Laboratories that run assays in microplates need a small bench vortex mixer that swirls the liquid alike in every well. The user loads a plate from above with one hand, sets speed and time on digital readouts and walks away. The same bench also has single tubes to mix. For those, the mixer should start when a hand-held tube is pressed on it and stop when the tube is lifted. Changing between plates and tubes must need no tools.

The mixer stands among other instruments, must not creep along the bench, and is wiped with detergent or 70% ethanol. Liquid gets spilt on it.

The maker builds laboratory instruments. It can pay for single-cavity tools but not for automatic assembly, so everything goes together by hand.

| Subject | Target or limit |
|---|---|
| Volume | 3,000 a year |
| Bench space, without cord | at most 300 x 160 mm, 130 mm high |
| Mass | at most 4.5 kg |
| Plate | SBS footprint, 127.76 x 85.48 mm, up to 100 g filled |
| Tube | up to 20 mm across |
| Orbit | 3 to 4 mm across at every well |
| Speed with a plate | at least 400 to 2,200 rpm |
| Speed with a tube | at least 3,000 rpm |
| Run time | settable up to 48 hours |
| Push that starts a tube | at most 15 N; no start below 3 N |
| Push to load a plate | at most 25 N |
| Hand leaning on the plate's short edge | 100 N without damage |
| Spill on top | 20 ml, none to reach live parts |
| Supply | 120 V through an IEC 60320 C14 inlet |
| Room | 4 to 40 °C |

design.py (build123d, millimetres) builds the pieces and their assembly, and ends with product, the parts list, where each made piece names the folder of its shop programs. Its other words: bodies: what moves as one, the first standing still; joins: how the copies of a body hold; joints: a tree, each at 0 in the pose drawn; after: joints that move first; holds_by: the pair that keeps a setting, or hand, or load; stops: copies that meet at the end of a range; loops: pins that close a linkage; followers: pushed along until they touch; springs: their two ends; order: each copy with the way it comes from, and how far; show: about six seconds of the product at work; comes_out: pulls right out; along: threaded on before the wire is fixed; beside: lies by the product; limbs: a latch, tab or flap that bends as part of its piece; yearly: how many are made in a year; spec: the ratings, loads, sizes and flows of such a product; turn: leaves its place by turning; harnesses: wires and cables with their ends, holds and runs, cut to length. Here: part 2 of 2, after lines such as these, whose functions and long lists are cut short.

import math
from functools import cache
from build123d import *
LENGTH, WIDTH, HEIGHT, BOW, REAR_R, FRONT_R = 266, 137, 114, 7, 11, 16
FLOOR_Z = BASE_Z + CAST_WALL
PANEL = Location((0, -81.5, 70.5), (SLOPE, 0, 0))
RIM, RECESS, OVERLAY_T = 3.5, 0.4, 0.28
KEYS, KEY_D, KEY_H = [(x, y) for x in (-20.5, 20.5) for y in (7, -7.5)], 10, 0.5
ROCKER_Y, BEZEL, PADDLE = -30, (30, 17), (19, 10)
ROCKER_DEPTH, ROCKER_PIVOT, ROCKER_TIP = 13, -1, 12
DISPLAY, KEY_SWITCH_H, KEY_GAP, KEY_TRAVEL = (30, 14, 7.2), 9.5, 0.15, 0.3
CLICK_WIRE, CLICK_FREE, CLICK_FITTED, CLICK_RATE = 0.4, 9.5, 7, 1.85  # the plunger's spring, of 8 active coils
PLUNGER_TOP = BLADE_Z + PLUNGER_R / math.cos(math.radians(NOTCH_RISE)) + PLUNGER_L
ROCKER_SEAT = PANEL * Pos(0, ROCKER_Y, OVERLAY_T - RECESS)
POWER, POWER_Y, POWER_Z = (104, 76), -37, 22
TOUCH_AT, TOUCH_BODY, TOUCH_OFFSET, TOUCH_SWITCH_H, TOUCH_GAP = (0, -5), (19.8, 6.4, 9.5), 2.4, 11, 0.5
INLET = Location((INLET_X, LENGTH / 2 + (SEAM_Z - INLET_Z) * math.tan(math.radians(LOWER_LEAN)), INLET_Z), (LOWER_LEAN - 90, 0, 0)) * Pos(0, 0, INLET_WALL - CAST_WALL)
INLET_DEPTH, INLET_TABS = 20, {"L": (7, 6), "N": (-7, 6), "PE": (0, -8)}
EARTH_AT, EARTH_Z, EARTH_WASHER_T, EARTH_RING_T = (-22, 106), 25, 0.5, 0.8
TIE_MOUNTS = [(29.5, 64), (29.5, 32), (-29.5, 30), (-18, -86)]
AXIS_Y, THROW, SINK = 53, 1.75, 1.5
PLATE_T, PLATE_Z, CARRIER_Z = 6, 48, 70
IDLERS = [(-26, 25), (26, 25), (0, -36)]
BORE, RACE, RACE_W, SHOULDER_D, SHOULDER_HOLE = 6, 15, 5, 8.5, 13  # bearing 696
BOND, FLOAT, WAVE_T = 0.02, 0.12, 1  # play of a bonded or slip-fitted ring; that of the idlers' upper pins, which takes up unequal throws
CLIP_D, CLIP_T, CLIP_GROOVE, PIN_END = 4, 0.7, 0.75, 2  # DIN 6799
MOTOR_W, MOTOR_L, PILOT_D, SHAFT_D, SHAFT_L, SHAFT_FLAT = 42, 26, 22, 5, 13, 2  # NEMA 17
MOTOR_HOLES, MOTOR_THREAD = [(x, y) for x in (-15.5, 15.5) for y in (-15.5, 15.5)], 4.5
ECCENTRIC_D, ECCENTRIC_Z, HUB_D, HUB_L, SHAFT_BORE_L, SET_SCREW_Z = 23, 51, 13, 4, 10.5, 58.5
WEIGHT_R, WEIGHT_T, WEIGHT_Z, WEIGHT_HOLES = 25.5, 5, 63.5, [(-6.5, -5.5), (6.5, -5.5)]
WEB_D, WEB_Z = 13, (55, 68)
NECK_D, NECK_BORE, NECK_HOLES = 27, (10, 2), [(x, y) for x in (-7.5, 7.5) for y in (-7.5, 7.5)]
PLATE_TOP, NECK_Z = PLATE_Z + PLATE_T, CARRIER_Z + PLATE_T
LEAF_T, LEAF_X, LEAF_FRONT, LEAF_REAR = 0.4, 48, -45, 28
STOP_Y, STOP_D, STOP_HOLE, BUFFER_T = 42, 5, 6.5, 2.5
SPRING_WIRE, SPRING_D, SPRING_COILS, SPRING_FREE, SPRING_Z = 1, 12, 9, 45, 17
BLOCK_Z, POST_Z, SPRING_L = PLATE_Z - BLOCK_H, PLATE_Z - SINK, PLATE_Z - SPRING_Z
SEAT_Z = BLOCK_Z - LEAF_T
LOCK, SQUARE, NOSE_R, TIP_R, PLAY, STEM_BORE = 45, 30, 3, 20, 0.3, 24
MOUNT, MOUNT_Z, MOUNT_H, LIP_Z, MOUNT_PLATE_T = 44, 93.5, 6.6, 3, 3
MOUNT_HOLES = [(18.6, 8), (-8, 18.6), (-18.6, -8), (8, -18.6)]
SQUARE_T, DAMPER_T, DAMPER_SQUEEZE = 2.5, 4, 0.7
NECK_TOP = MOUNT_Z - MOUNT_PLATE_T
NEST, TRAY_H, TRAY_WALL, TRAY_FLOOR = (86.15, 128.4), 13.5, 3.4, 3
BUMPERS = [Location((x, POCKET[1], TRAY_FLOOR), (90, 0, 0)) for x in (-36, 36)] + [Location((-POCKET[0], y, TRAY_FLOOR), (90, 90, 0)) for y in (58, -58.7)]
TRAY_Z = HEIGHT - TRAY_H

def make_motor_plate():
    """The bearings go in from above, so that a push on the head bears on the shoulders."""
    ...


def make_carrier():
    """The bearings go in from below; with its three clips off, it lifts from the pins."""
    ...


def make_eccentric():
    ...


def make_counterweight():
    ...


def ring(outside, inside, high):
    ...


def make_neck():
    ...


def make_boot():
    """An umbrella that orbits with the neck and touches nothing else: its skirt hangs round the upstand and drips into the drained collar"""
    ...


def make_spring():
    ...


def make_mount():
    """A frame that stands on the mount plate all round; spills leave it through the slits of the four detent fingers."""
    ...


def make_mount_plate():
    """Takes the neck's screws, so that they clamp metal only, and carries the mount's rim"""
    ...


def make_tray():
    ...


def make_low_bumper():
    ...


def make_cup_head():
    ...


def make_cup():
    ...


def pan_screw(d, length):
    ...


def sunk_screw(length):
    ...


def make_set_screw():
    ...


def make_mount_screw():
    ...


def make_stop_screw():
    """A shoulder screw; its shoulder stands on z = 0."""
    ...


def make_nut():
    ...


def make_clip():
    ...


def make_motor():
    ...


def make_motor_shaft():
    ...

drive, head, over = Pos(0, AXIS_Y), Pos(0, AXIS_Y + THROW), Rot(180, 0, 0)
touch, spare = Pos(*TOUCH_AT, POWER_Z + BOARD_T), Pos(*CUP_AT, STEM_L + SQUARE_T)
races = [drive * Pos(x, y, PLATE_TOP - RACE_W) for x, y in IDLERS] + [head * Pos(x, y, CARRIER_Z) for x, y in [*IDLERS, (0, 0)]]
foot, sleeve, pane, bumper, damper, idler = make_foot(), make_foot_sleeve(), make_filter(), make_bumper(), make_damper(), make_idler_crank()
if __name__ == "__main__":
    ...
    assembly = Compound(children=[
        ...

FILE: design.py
        drive * Pos(0, STOP_Y, SPRING_Z) * make_spring(),  # Return spring-1
        drive * Pos(0, STOP_Y, PLATE_TOP) * ring(10, STOP_D, BUFFER_T),  # Buffer-1
        drive * Pos(0, STOP_Y, POST_Z) * make_stop_screw(),  # Stop screw-1
        drive * Pos(0, 0, PLATE_Z) * make_motor_plate(),  # Motor plate-1
        touch * Pos(0, 0, TOUCH_SWITCH_H + TOUCH_GAP + 25) * pan_screw(3, 25),  # Touch screw-1
        Pos(*TOUCH_AT, PLATE_TOP) * make_nut(),  # Lock nut-1
        drive * Pos(0, 0, PLATE_Z) * make_motor(),  # Motor-1
        drive * Pos(0, 0, PLATE_Z) * make_motor_shaft(),  # Motor shaft-1
        *[drive * Pos(x, y, PLATE_TOP) * pan_screw(3, 10) for x, y in MOTOR_HOLES],  # Motor screw
        drive * Pos(0, 0, ECCENTRIC_Z) * make_eccentric(),  # Eccentric-1
        drive * Pos(0, SHAFT_FLAT + 8, SET_SCREW_Z) * Rot(-90, 0, 0) * make_set_screw(),  # Set screw-1
        drive * Pos(0, 0, WEIGHT_Z) * make_counterweight(),  # Counterweight-1
        *[drive * Pos(x, y, WEIGHT_Z + WEIGHT_T - 0.09) * sunk_screw(12) for x, y in WEIGHT_HOLES],  # Weight screw
        *[drive * Pos(x, y, WEB_Z[0]) * idler for x, y in IDLERS],  # Idler crank
        *[place * ring(8.9, BORE, RACE_W) for place in races],  # Inner ring
        *[place * ring(RACE, 9, RACE_W) for place in races],  # Outer ring
        *[place * Pos(0, 0, z) * make_clip() for place, z in zip(races, [-CLIP_T] * 3 + [RACE_W + WAVE_T] * 3)],  # Clip
        *[place * Pos(0, 0, RACE_W) * ring(8.8, 6.1, WAVE_T) for place in races[3:6]],  # Wave washer
        head * Pos(0, 0, CARRIER_Z) * make_carrier(),  # Carrier-1
        head * Pos(0, 0, NECK_Z) * make_neck(),  # Neck-1
        head * Pos(0, 0, NECK_TOP) * make_boot(),  # Boot-1
        head * Pos(0, 0, NECK_TOP) * make_mount_plate(),  # Mount plate-1
        *[head * Pos(x, y, MOUNT_Z - 0.09) * sunk_screw(22) for x, y in NECK_HOLES],  # Neck screw
        head * Pos(0, 0, MOUNT_Z) * make_mount(),  # Mount-1
        *[head * Pos(x, y, NECK_TOP + 0.1) * over * make_mount_screw() for x, y in MOUNT_HOLES],  # Mount screw
        head * Pos(0, 0, TRAY_Z) * make_tray(),  # Tray-1
        *[head * Pos(0, 0, TRAY_Z) * seat * bumper for seat in BUMPERS[:3]],  # Bumper
        head * Pos(0, 0, TRAY_Z) * BUMPERS[3] * make_low_bumper(),  # Low bumper-1
        *[place * Pos(0, 0, -DAMPER_T) * damper for place in (head * Pos(0, 0, TRAY_Z), spare)],  # Damper
        spare * make_cup_head(),  # Cup head-1
        spare * make_cup(),  # Cup-1
    ])


def copies(name, count, first=1):
    return [f"{name}-{n}" for n in range(first, first + count)]


def point(place, *xyz):
    return [round(v, 3) for v in (place * Pos(*xyz)).position]


def way(place, *xyz):
    return [round(v, 5) for v in (Rot(*place.orientation) * Pos(*xyz)).position]


def span(place, *corners):
    return [[end(v) for v in zip(*(point(place, *corner) for corner in corners))] for end in (min, max)]


def put(names, toward, travel):
    return {"put": [names] if isinstance(names, str) else names, "from": toward, "travel": travel}


def made(folder, material, finish, **more):
    return {"folder": folder, "material": material, "finish": finish, **more}


def unit(name, finish, material, grams, **more):
    return {"bought": name, "finish": finish, "material": material, "grams": grams, **more}


def tie(n):
    return {"tie": f"Tie mount-{n}", "at": [*TIE_MOUNTS[n - 1], FLOOR_Z + 6.5], "along": [0, 1, 0]}


COLOURS = ["brown", "orange", "yellow", "red", "black", "green", "blue", "white"]
ABOVE, BELOW, FACE, BACK = [0, 0, 1], [0, 0, -1], way(PANEL, 0, 0, 1), way(PANEL, 0, 0, -1)
PIN_Y, KEY_NAMES = AXIS_Y + THROW, ["time up", "time down", "speed up", "speed down"]
TRAY_GRIP = [NEST[0] / 2 + TRAY_WALL, PIN_Y + 40, HEIGHT - 5]
MOTOR = "flat brushless motor 24 V 20 W 4000 rpm with Hall sensors, NEMA 17 x 26, shaft cut to 13 with a flat"
ROCKER = f"rocker switch, on-off-on, snap-in 27.2 x 13.2, 4.5 N; its plunger coil: wire {CLICK_WIRE}, free length {CLICK_FREE}, {CLICK_RATE} N/mm"
CLICK = ["Rocker plunger-1", "Contact blade-1"]
KEY_SWITCH, TOUCH_SWITCH = "tact switch 6 x 6 x 9.5, 1.6 N", "subminiature microswitch with pin plunger, 1 N"
FRONT_HARDWARE = copies("Lower leaf screw", 4) + copies("Upper leaf screw", 4)
LOCKED = {"Lower housing-1": ["Stop screw-1", *copies("Rear leaf screw", 4), *copies("Foot screw", 4), *copies("Board screw", 5)], "Motor-1": copies("Motor screw", 4),
          **{f"Front block-{n}": copies("Lower leaf screw", 2, 2 * n - 1) + copies("Upper leaf screw", 2, 2 * n - 1) for n in (1, 2)},
          "Eccentric-1": ["Set screw-1", *copies("Weight screw", 2)], "Carrier-1": copies("Neck screw", 4)}
PADS = [*copies("Bumper", 3), "Low bumper-1"]

product = {
    "name": "Digital microplate vortex mixer",
    "yearly": 3000,
    "pieces": {
        "Lower housing": made("lower_housing", "zinc", "#8d989c paint"),
        "Upper housing": made("upper_housing", "PC-ABS V0", "#ccd6d6 plastic"),
        "Bottom plate": made("bottom_plate", "mild steel S235", "black paint"),
        "Label": made("label", "PET", "white plastic"),
        "Foot": made("foot", "rubber PU", "#d8d0bd rubber"),  # a tacky, viscoelastic grade that clings to the bench and damps the mixer on it
        "Foot sleeve": made("foot_sleeve", "cold-heading steel C10C", "zinc steel"),
        "Overlay": made("overlay", "PET", "#2f74c8 plastic", flexible=True),
        "Filter": made("filter", "PC", "#35281f clear plastic"),
        "Control board": made("control_board", "FR4", "green plastic"),
        "Power board": made("power_board", "FR4", "green plastic"),
        "Return spring": made("return_spring", "spring steel", "blackened steel"),
        "Leaf": made("leaf", "stainless spring steel 301", "stainless steel", flexible=True),
        "Clamp": made("clamp", "steel DC01", "zinc steel"),
        "Front block": made("front_block", "aluminium 6061-T6", "aluminium"),
        "Rear block": made("rear_block", "aluminium 6061-T6", "aluminium"),
        "Motor plate": made("motor_plate", "aluminium 6061-T6", "aluminium"),
        "Eccentric": made("eccentric", "free-cutting steel 11SMnPb30", "blackened steel"),
        "Counterweight": made("counterweight", "mild steel S235", "zinc steel"),
        "Idler crank": made("idler_crank", "free-cutting steel 11SMnPb30", "blackened steel"),
        "Carrier": made("carrier", "aluminium 6061-T6", "aluminium"),
        "Neck": made("neck", "aluminium 6061-T6", "black anodised aluminium"),
        "Mount plate": made("mount_plate", "aluminium 6061-T6", "black anodised aluminium"),
        "Boot": made("boot", "silicone", "black rubber"),
        "Mount": made("mount", "acetal (POM)", "black plastic"),
        "Tray": made("tray", "PA6-GF30", "#9aa9ae plastic"),
        "Bumper": made("bumper", "foam", "black foam"),  # very firm microcellular polyurethane, 0.35 MPa as squeezed, not soft sponge
        "Low bumper": made("low_bumper", "foam", "black foam"),
        "Damper": made("damper", "rubber EPDM", "black rubber"),
        "Cup head": made("cup_head", "zinc", "black paint"),
        "Cup": made("cup", "TPE", "black rubber"),
        "Foot screw": {"bought": "ISO7045 M5x20"},
        "Front case screw": {"bought": "TAPPING 3.5x22"},
        "Rear case screw": {"bought": "TAPPING 3.5x60"},
        "Panel screw": {"bought": "TAPPING 2.2x8"},
        "Board screw": {"bought": "ISO7045 M3x8"},
        "Earth screw": {"bought": "ISO7045 M4x10"},
        "Earth washer": unit("toothed lock washer DIN 6798 A 4.3", "zinc steel", "steel", 0.14),
        "Motor screw": {"bought": "ISO7045 M3x10"},
        "Touch screw": {"bought": "ISO7045 M3x25"},
        "Lock nut": {"bought": "ISO4032 M3"},
        "Set screw": {"bought": "ISO4026 M4x8"},
        "Weight screw": {"bought": "ISO10642 M3x12"},
        "Neck screw": {"bought": "ISO10642 M3x22"},
        "Mount screw": unit("countersunk thread-forming screw for plastics 2.5 x 8, stainless A2", "stainless steel", "stainless steel 304", 0.3,
                            threads=[{"male": True, "d": 2.5, "pitch": -1.1, "from": [0, 0, -1.1], "to": [0, 0, -8]}]),
        "Wave washer": unit("wave spring washer 6.1 x 8.8 for bearings, 40 N at 1 mm", "steel", "spring steel", 0.05),
        "Clip": {"bought": "DIN6799 4"},
        "Inner ring": {"bought": "BEARING 696"},  # inner and outer ring are one shielded, greased bearing
        "Outer ring": {"bought": "BEARING 696"},
        "Lower leaf screw": {"bought": "ISO7045 M4x10"},
        "Upper leaf screw": {"bought": "ISO7045 M4x16"},
        "Rear leaf screw": {"bought": "ISO7045 M4x40"},
        "Stop screw": unit("socket shoulder screw 5 x 10, M4", "blackened steel", "steel", 4,
                           threads=[{"male": True, "d": 4, "pitch": 0.7, "from": [0, 0, 0], "to": [0, 0, -8]}]),
        "Buffer": unit("rubber washer 5 x 10 x 2.5, 70 Shore A", "black rubber", "rubber NBR", 0.2),
        "Motor": unit(MOTOR, "aluminium", "steel", 190,
                      threads=[{"male": False, "d": 3, "pitch": 0.5, "from": [x, y, 0], "to": [x, y, -MOTOR_THREAD]} for x, y in MOTOR_HOLES]),
        "Motor shaft": unit(MOTOR, "steel", "steel", 5),
        "Mains inlet": unit("IEC C14 mains inlet 250 V, snap-in, with fuse 5 x 20 F 5 A", "black plastic", "PA6 V0", 16),
        "Rocker switch": unit(ROCKER, "black plastic", "PA6", 5),
        "Rocker": unit(ROCKER, "black plastic", "PA6", 1.5),
        "Rocker spring": unit(ROCKER, "steel", "spring steel", 0.08),
        "Rocker plunger": unit(ROCKER, "white plastic", "acetal (POM)", 0.05),  # greased
        "Contact blade": unit(ROCKER, "silver", "brass C260", 0.3),
        "Key switch": unit(KEY_SWITCH, "black plastic", "PA6", 0.3),
        "Key plunger": unit(KEY_SWITCH, "black plastic", "PA6", 0.1),
        "Touch switch": unit(TOUCH_SWITCH, "black plastic", "PA6", 1.6),
        "Touch plunger": unit(TOUCH_SWITCH, "red plastic", "PA6", 0.1),
        "LED display": unit("red LED display, four digits of 0.36 inch, 0.2 W", "#3a2c24 plastic", "PC", 3),
        "Tie mount": unit("self-adhesive cable tie mount 12.5 x 12.5", "white plastic", "PA6", 0.3),
    },
    "bodies": {
        "frame": ["Lower housing-1"],
        "drive": ["Motor plate-1", "Motor-1", *copies("Motor screw", 4), "Touch screw-1", "Lock nut-1", *copies("Outer ring", 3),
                  *copies("Front block", 2), *copies("Clamp", 4), *FRONT_HARDWARE],
        "crank": ["Motor shaft-1", "Eccentric-1", "Set screw-1", "Counterweight-1", *copies("Weight screw", 2), "Inner ring-7"],
        **{f"idler {n}": [f"Idler crank-{n}", f"Inner ring-{n}", f"Inner ring-{n + 3}", f"Clip-{n}", f"Clip-{n + 3}", f"Wave washer-{n}"] for n in (1, 2, 3)},
        "head": ["Carrier-1", *copies("Outer ring", 4, 4), "Neck-1", "Boot-1", "Mount plate-1", *copies("Neck screw", 4), "Mount-1", *copies("Mount screw", 4)],
        "tray": ["Tray-1", *PADS, "Damper-1"],
        "rocker": ["Rocker-1", "Rocker spring-1"],
        "rocker plunger": ["Rocker plunger-1"],
        "touch plunger": ["Touch plunger-1"],
        **{f"{name} plunger": [f"Key plunger-{n}"] for n, name in enumerate(KEY_NAMES, 1)},
    },
    "joins": [  # glue is retaining compound on the rings and threadlocker on the screws
        ["Label-1", "Bottom plate-1", "glue"], ["Overlay-1", "Upper housing-1", "glue"],
        ["Mains inlet-1", "Lower housing-1", "snap"], ["Rocker switch-1", "Upper housing-1", "snap"],
        ["Touch switch-1", "Power board-1", "solder"], ["Boot-1", "Neck-1", "press"], ["Cup-1", "Cup head-1", "overmould"],
        ["Damper-1", "Tray-1", "press"], ["Damper-2", "Cup head-1", "press"],
        *[[name, "Upper housing-1", "glue"] for name in copies("Filter", 2)],
        *[[name, "Lower housing-1", "glue"] for name in copies("Tie mount", len(TIE_MOUNTS))],
        *[[name, "Tray-1", "glue"] for name in PADS],
        *[[name, "Control board-1", "solder"] for name in copies("LED display", 2) + copies("Key switch", 4)],
        *[[name, "Motor plate-1", "glue"] for name in copies("Outer ring", 3)],
        *[[name, "Carrier-1", "glue"] for name in copies("Outer ring", 4, 4)],
        *[[f"{name}-{n + k}", f"Idler crank-{n}", join] for name, k, join in (("Inner ring", 0, "glue"), ("Clip", 0, "snap"), ("Clip", 3, "snap")) for n in (1, 2, 3)],
        *[[name, nut, "glue"] for nut, screws in LOCKED.items() for name in screws],
    ],
    "joints": [
        {"name": "touch", "type": "slide", "on": "frame", "moves": "drive", "at": [0, AXIS_Y, PLATE_Z], "axis": BELOW, "range": [0, SINK]},  # guided by the four leaves, which bend
        {"name": "motor", "type": "hinge", "on": "drive", "moves": "crank", "at": [0, AXIS_Y, PLATE_Z], "axis": ABOVE},
        {"name": "crank pin", "type": "hinge", "on": "crank", "moves": "head", "at": [0, PIN_Y, CARRIER_Z], "axis": ABOVE},
        *[{"name": f"idler {n}", "type": "hinge", "on": "drive", "moves": f"idler {n}", "at": [x, AXIS_Y + y, PLATE_Z], "axis": ABOVE} for n, (x, y) in enumerate(IDLERS, 1)],
        {"name": "lock", "type": "turn-slide", "on": "head", "moves": "tray", "at": [0, PIN_Y, MOUNT_Z], "axis": ABOVE, "range": {"turn": [-LOCK, 0], "slide": [0, 12]},
         "after": {"lock.turn": -LOCK}, "comes_out": True, "holds_by": ["Mount-1", "Tray-1"]},  # by the mount's four detents, and the damper that presses the foot up against its lips
        {"name": "mode", "type": "hinge", "on": "frame", "moves": "rocker", "at": point(PANEL, 0, ROCKER_Y, OVERLAY_T - RECESS + ROCKER_PIVOT), "axis": way(PANEL, 0, 1, 0),
         "range": [-ROCKER_TIP, ROCKER_TIP], "holds_by": CLICK},
        {"name": "click", "type": "slide", "on": "rocker", "moves": "rocker plunger", "at": point(ROCKER_SEAT, 0, 0, PLUNGER_TOP), "axis": FACE, "range": [-0.2, 0.5]},
        {"name": "touch switch", "type": "slide", "on": "frame", "moves": "touch plunger", "at": [*TOUCH_AT, POWER_Z], "axis": BELOW, "range": [0, 1.2]},
        *[{"name": name, "type": "slide", "on": "frame", "moves": f"{name} plunger", "at": point(PANEL, x, y, 0), "axis": BACK, "range": [0, KEY_TRAVEL]}
          for name, (x, y) in zip(KEY_NAMES, KEYS)],  # the finger presses the overlay, which bends and then moves the plunger
    ],
    "limbs": [{"name": f"detent {n}", "of": "Mount-1", "box": span(turn, (TIP_R - 1.15, -13, -1), (MOUNT / 2 + 1, -0.6, MOUNT_H)),
               "at": point(Pos(0, PIN_Y, MOUNT_Z) * turn, TIP_R + 1.2, -13, 0), "axis": ABOVE, "range": [-5.5, 0]} for n, turn in enumerate(PolarLocations(0, 4), 1)],
    "loops": [{"between": ["head", f"idler {n}"], "at": [x, PIN_Y + y, CARRIER_Z], "axis": ABOVE} for n, (x, y) in enumerate(IDLERS, 1)],
    "stops": [{"joint": "touch", "at": 0, "between": ["Motor plate-1", "Buffer-1"]},
              {"joint": "touch", "at": SINK, "between": ["Motor plate-1", "Lower housing-1"]},
              *[{"joint": "mode", "at": end, "between": ["Rocker-1", "Rocker switch-1"]} for end in (-ROCKER_TIP, ROCKER_TIP)],
              {"joint": "lock.turn", "at": 0, "between": ["Tray-1", "Mount-1"]}],
    "followers": [{"joint": "touch switch", "between": ["Touch plunger-1", "Touch screw-1"], "toward": -1},
                  {"joint": "click", "between": CLICK, "toward": -1},
                  *[{"joint": f"detent {n}", "between": [f"detent {n}", "Tray-1"], "toward": 1} for n in (1, 2, 3, 4)]],
    "springs": [{"copy": "Return spring-1", "from": ["frame", [0, AXIS_Y + STOP_Y, SPRING_Z]], "to": ["drive", [0, AXIS_Y + STOP_Y, PLATE_Z]]},
                {"copy": "Rocker spring-1", "from": ["rocker plunger", point(ROCKER_SEAT, 0, 0, PLUNGER_TOP)], "to": ["rocker", point(ROCKER_SEAT, 0, 0, PLUNGER_TOP + CLICK_FITTED)]},
                *[{"copy": f"Leaf-{n}", "from": ["frame", [x, AXIS_Y + LEAF_REAR, z + LEAF_T / 2]], "to": ["drive", [x, AXIS_Y + LEAF_FRONT, z + LEAF_T / 2]]}
                  for n, (z, x) in enumerate([(z, x) for z in (SEAT_Z, PLATE_TOP) for x in (-LEAF_X, LEAF_X)], 1)]],
    "harnesses": [
        {"name": "Earth", "after": "Earth washer-1",
         "ends": {"inlet": {"on": "Mains inlet-1", "by": "flag", "at": point(INLET, *INLET_TABS["PE"], -INLET_DEPTH - 4), "out": [-1, 0, 0]},
                  "boss": {"on": "Earth screw-1", "by": "ring M4", "at": [*EARTH_AT, EARTH_Z + EARTH_WASHER_T], "out": [0, -1, 0], "row": ABOVE}},
         "runs": [["inlet", 90, [0, 108, 42], [-14, 104, 39], [-20, 90, 39], [-22, 85, 31], "boss"]],
         "wires": [["PE", "inlet.1", "boss.1", "AWG18 green-yellow"]]},
        {"name": "Mains", "after": "Board screw-5",
         "ends": {"inlet": {"on": "Mains inlet-1", "by": "spade 4.8", "at": point(INLET, 0, INLET_TABS["L"][1], -INLET_DEPTH - 1), "out": way(INLET, 0, 0, -1),
                            "pins": {pole: point(INLET, *INLET_TABS[pole], -INLET_DEPTH - 1) for pole in "LN"}},
                  "power": {"board": "Power board-1", "ref": "J1"}},
         "holds": {"rear": tie(1), "front": tie(2)},
         "runs": [{"via": ["inlet", 42, "rear", 33, "front", 28, "power"], "cover": "sleeve"}],  # a second insulation, beside the sprung drive
         "wires": [["L", "inlet.L", "power.1", "AWG18 black", 0.5], ["N", "inlet.N", "power.3", "AWG18 white", 0.5]]},
        {"name": "Motor", "after": "Stop screw-1",
         "ends": {"motor": {"on": "Motor-1", "by": "lead", "at": [-MOTOR_W / 2, AXIS_Y, PLATE_Z - 17], "out": [-1, 0, 0], "row": ABOVE, "pitch": 1.5},
                  "power": {"board": "Power board-1", "ref": "J2"}},
         "holds": {"floor": tie(3)},
         "runs": [["motor", 40, [-32, 48, 29], "floor", 62, [-29.5, 8, 28], [-31, -7, 42], "power"]],
         "wires": [[net, f"motor.{n}", f"power.{n}", f"AWG{24 if n < 4 else 26} {colour}", 1 if n < 4 else 0.02]
                   for n, (net, colour) in enumerate(zip("U V W +5V GND H1 H2 H3".split(), COLOURS), 1)]},
        {"name": "Rocker", "after": "Rocker switch-1",  # the blade closes the terminal opposite the end that is pressed
         "ends": {"rocker": {"on": "Rocker switch-1", "by": "spade 4.8", "at": point(PANEL, 0, ROCKER_Y, -ROCKER_DEPTH - 1), "out": BACK, "row": [1, 0, 0], "pitch": 8},
                  "control": {"board": "Control board-1", "ref": "J2"}},
         "runs": [["rocker", 75, [10, -82, 30], [28, -76, 44], "control"]],
         "wires": [[net, f"rocker.{4 - n}", f"control.{n}", f"AWG24 {colour}", 0.005] for n, (net, colour) in enumerate(zip(("MODE_TOUCH", "GND", "MODE_ON"), COLOURS), 1)]},
        {"name": "Panel", "after": "Board screw-5",  # its upper plug goes in as the cover is lowered; its slack lies in the nose, out of reach of the drive
         "ends": {"power": {"board": "Power board-1", "ref": "J3"}, "control": {"board": "Control board-1", "ref": "J1"}},
         "holds": {"nose": {**tie(4), "along": [1, 0, 0]}},
         "runs": [{"via": ["power", 52, [-5, -76, 42], [-4, -84, 30], "nose", 125, [-34, -90, 33], [-48, -80, 34], [-46, -58, 36], [-38, -46, 42], "control"], "cover": "ties"}],
         "wires": [[net, f"power.{n}", f"control.{n}", f"AWG26 {colour}", 0.2 if n < 3 else 0.01]
                   for n, (net, colour) in enumerate(zip("+5V GND RUN PWM H1 TOUCH".split(), COLOURS[3:] + COLOURS), 1)]},
    ],

    "spec": {
        "size": [LENGTH, None, HEIGHT],
        "grams": 3800, "volts": 120, "watts": 30, "range_c": [4, 40], "meets": ["water", "ethanol"],
        "rpm": 3500,  # in touch mode with the cup head; the tray runs at 300 to 2500
        "mates": [["Tray-1", "SBS nest"]],
        "loads": [{"on": "Tray-1", "newtons": 50, "way": BELOW, "at": [0, PIN_Y, TRAY_Z + TRAY_FLOOR]},
                  {"on": "Tray-1", "newtons": 100, "way": BELOW, "at": [0, PIN_Y - 60, TRAY_Z + TRAY_FLOOR]}],  # a hand that leans on the front edge
        "acts": [
            {"act": "plate in nest", "mate": "SBS plate", "from": 0, "to": 10.5, "hold": "Lower housing-1", "by": [*PADS, "foam pressed by the skirt"],
             "curve": [[0, 0], [7.2, 0], [9.2, 16], [10.5, 19]], "source": "worked"},
            {"act": "key press", "joint": "speed up", "from": 0, "to": KEY_TRAVEL, "grip": "Key plunger-3", "at": point(PANEL, *KEYS[2], KEY_H + OVERLAY_T - RECESS), "hold": "Lower housing-1",
             "by": ["dome of the bought switch", "film of the overlay"], "curve": [[0, 0.7], [0.15, 3], [0.25, 2.6], [KEY_TRAVEL, 3.6]], "source": "worked"},
            {"act": "tip the rocker to on", "joint": "mode", "from": 0, "to": ROCKER_TIP, "grip": "Rocker-1", "at": point(PANEL, 7, ROCKER_Y, 5), "hold": "Lower housing-1",
             "by": ["Rocker spring-1", CLICK], "curve": [[0, 4.4], [2.3, 4.2], [4, 1.7], [5.7, 0], [7, -1.2], [11.7, -1.5], [ROCKER_TIP, 4]], "source": "worked"},
            {"act": "press the head to start", "joint": "touch", "from": 0, "to": SINK, "grip": "Tray-1", "at": [0, PIN_Y + 12, TRAY_Z + TRAY_FLOOR], "hold": "Lower housing-1",
             "by": ["Return spring-1", *copies("Leaf", 4)], "curve": [[0, 5], [TOUCH_GAP, 7.6], [1, 11.2], [SINK, 13.8]], "source": "worked"},
            {"act": "unlock the tray", "joint": "lock.turn", "from": 0, "to": -LOCK, "grip": "Tray-1", "at": TRAY_GRIP, "hold": "Lower housing-1",
             "by": [["Tray-1", "Mount-1"], ["Damper-1", "Neck-1"]], "curve": [[0, 280], [-3.5, 560], [-7, 450], [-13, 240], [-15, 280], [-31, 280], [-LOCK, 30]], "source": "worked"},
            {"act": "lift the tray", "joint": "lock.slide", "from": 0, "to": 12, "grip": "Tray-1", "at": TRAY_GRIP, "hold": "Lower housing-1",
             "by": [], "curve": [[0, 0.7], [12, 0.7]], "source": "worked"},
            {"act": "lock the tray", "joint": "lock.turn", "from": -LOCK, "to": 0, "grip": "Tray-1", "at": TRAY_GRIP, "hold": "Lower housing-1",
             "by": [["Tray-1", "Mount-1"], ["Damper-1", "Neck-1"]], "curve": [[-LOCK, 30], [-34, 600], [-31, 280], [-15, 280], [-11, 520], [-2, 240], [0, 280]], "source": "worked"},
        ],
    },
    "beside": ["Cup head-1", "Cup-1", "Damper-2"],
    "order": [
        put("Lower housing-1", ABOVE, 0),
        put("Mains inlet-1", way(INLET, 0, 0, 1), 40),
        put(copies("Tie mount", len(TIE_MOUNTS)) + ["Earth washer-1"], ABOVE, 70),
        put("Earth screw-1", ABOVE, 70),  # through the ring of the earth lead; the washer's teeth bite into the bare top of the boss
        {"group": "power", "steps": [put("Power board-1", ABOVE, 0), put(["Touch switch-1", "Touch plunger-1"], ABOVE, 20)]},
        put("@power", ABOVE, 60),
        put(copies("Board screw", 5) + ["Return spring-1"], ABOVE, 60),
        *[step for n in (1, 2) for step in (
            {"group": f"leaf {n}", "steps": [put(f"Front block-{n}", ABOVE, 0), put(f"Leaf-{n}", BELOW, 10), put(f"Clamp-{n}", BELOW, 10),
                                             put(copies("Lower leaf screw", 2, 2 * n - 1), BELOW, 15)]},
            put(f"@leaf {n}", ABOVE, 60))],
        put(copies("Rear block", 2), ABOVE, 50),
        {"group": "carrier", "steps": [put("Carrier-1", ABOVE, 0), *[put([f"Inner ring-{n}", f"Outer ring-{n}"], BELOW, 10) for n in (4, 5, 6, 7)]]},
        *[{"group": f"crank {n}", "steps": [put(f"Idler crank-{n}", ABOVE, 0), put([f"Inner ring-{n}", f"Outer ring-{n}"], BELOW, 10), put(f"Clip-{n}", [-1, 0, 0], 12)]}
          for n in (1, 2, 3)],
        {"group": "drive", "steps": [
            put("Motor plate-1", ABOVE, 0),
            *[put(f"@crank {n}", ABOVE, 15) for n in (1, 2, 3)],
            put(["Motor-1", "Motor shaft-1"], BELOW, 20),
            put(copies("Motor screw", 4) + ["Lock nut-1"], ABOVE, 35),
            put(["Touch screw-1", "Eccentric-1"], ABOVE, 35),
            put("Set screw-1", [0, 1, 0], 45),
            put("Counterweight-1", ABOVE, 20),
            put(copies("Weight screw", 2), ABOVE, 25),
            put("@carrier", ABOVE, 15),
            put(copies("Wave washer", 3), ABOVE, 10),
            put(copies("Clip", 3, 4), [-1, 0, 0], 12)]},
        put("@drive", ABOVE, 60),
        put("Buffer-1", ABOVE, 30), put("Stop screw-1", ABOVE, 45),  # draws the drive down on its spring
        put(copies("Leaf", 2, 3), ABOVE, 30), put(copies("Clamp", 4, 3), ABOVE, 30),
        put(copies("Upper leaf screw", 4) + copies("Rear leaf screw", 4), ABOVE, 50),  # then the touch screw is set to its gap, and its nut locked
        {"group": "control", "steps": [put("Control board-1", FACE, 0), put(copies("LED display", 2), FACE, 10),
                                       *[put([f"Key switch-{n}", f"Key plunger-{n}"], FACE, 10) for n in (1, 2, 3, 4)]]},
        {"group": "cover", "steps": [
            put("Upper housing-1", ABOVE, 0),
            put("@control", BACK, 60), put(copies("Panel screw", 4), BACK, 60),
            put(copies("Filter", 2), FACE, 10), put("Overlay-1", FACE, 10),
            put(["Rocker switch-1", "Rocker-1", "Rocker spring-1", *CLICK], FACE, 30)]},
        put("@cover", ABOVE, 70),
        put(copies("Front case screw", 2) + copies("Rear case screw", 2), BELOW, 70),
        put("Bottom plate-1", BELOW, 10),
        put(copies("Foot", 4) + ["Label-1"], BELOW, 10),
        put(copies("Foot sleeve", 4), BELOW, 10),
        put(copies("Foot screw", 4), BELOW, 30),
        {"group": "neck", "steps": [put("Neck-1", ABOVE, 0), put("Boot-1", ABOVE, 15)]}, put("@neck", ABOVE, 30),
        {"group": "mount", "steps": [put("Mount-1", ABOVE, 0), put("Mount plate-1", BELOW, 10), put(copies("Mount screw", 4), BELOW, 12)]},
        put("@mount", ABOVE, 20), put(copies("Neck screw", 4), ABOVE, 35),
        {"group": "tray", "steps": [put("Tray-1", ABOVE, 0), put(PADS[:2], [0, -1, 0], 10), put(PADS[2:], [1, 0, 0], 10), put("Damper-1", BELOW, 10)]},
        {**put("@tray", ABOVE, 15), "turn": {"at": [0, PIN_Y, MOUNT_Z], "axis": ABOVE, "angle": -LOCK}},
        {"group": "cup head", "steps": [put("Cup head-1", ABOVE, 0), put("Cup-1", ABOVE, 10), put("Damper-2", BELOW, 10)]},
        put("@cup head", ABOVE, 120),
    ],
    "show": [{"light": True, "seconds": 0.3}, {"move": {"speed up": KEY_TRAVEL}, "seconds": 0.2}, {"move": {"speed up": 0}, "seconds": 0.2},
             {"move": {"mode": ROCKER_TIP}, "seconds": 0.3}, {"move": {"motor": 2880}, "seconds": 2.6, "steady": True},
             {"move": {"mode": -ROCKER_TIP}, "seconds": 0.3}, {"move": {"touch": SINK}, "seconds": 0.2},
             {"move": {"motor": 3960}, "seconds": 0.8, "steady": True}, {"move": {"touch": 0, "mode": 0}, "seconds": 0.3},
             {"move": {"lock.turn": -LOCK}, "seconds": 0.6}, {"move": {"lock.turn": 0}, "seconds": 0.5}],
}
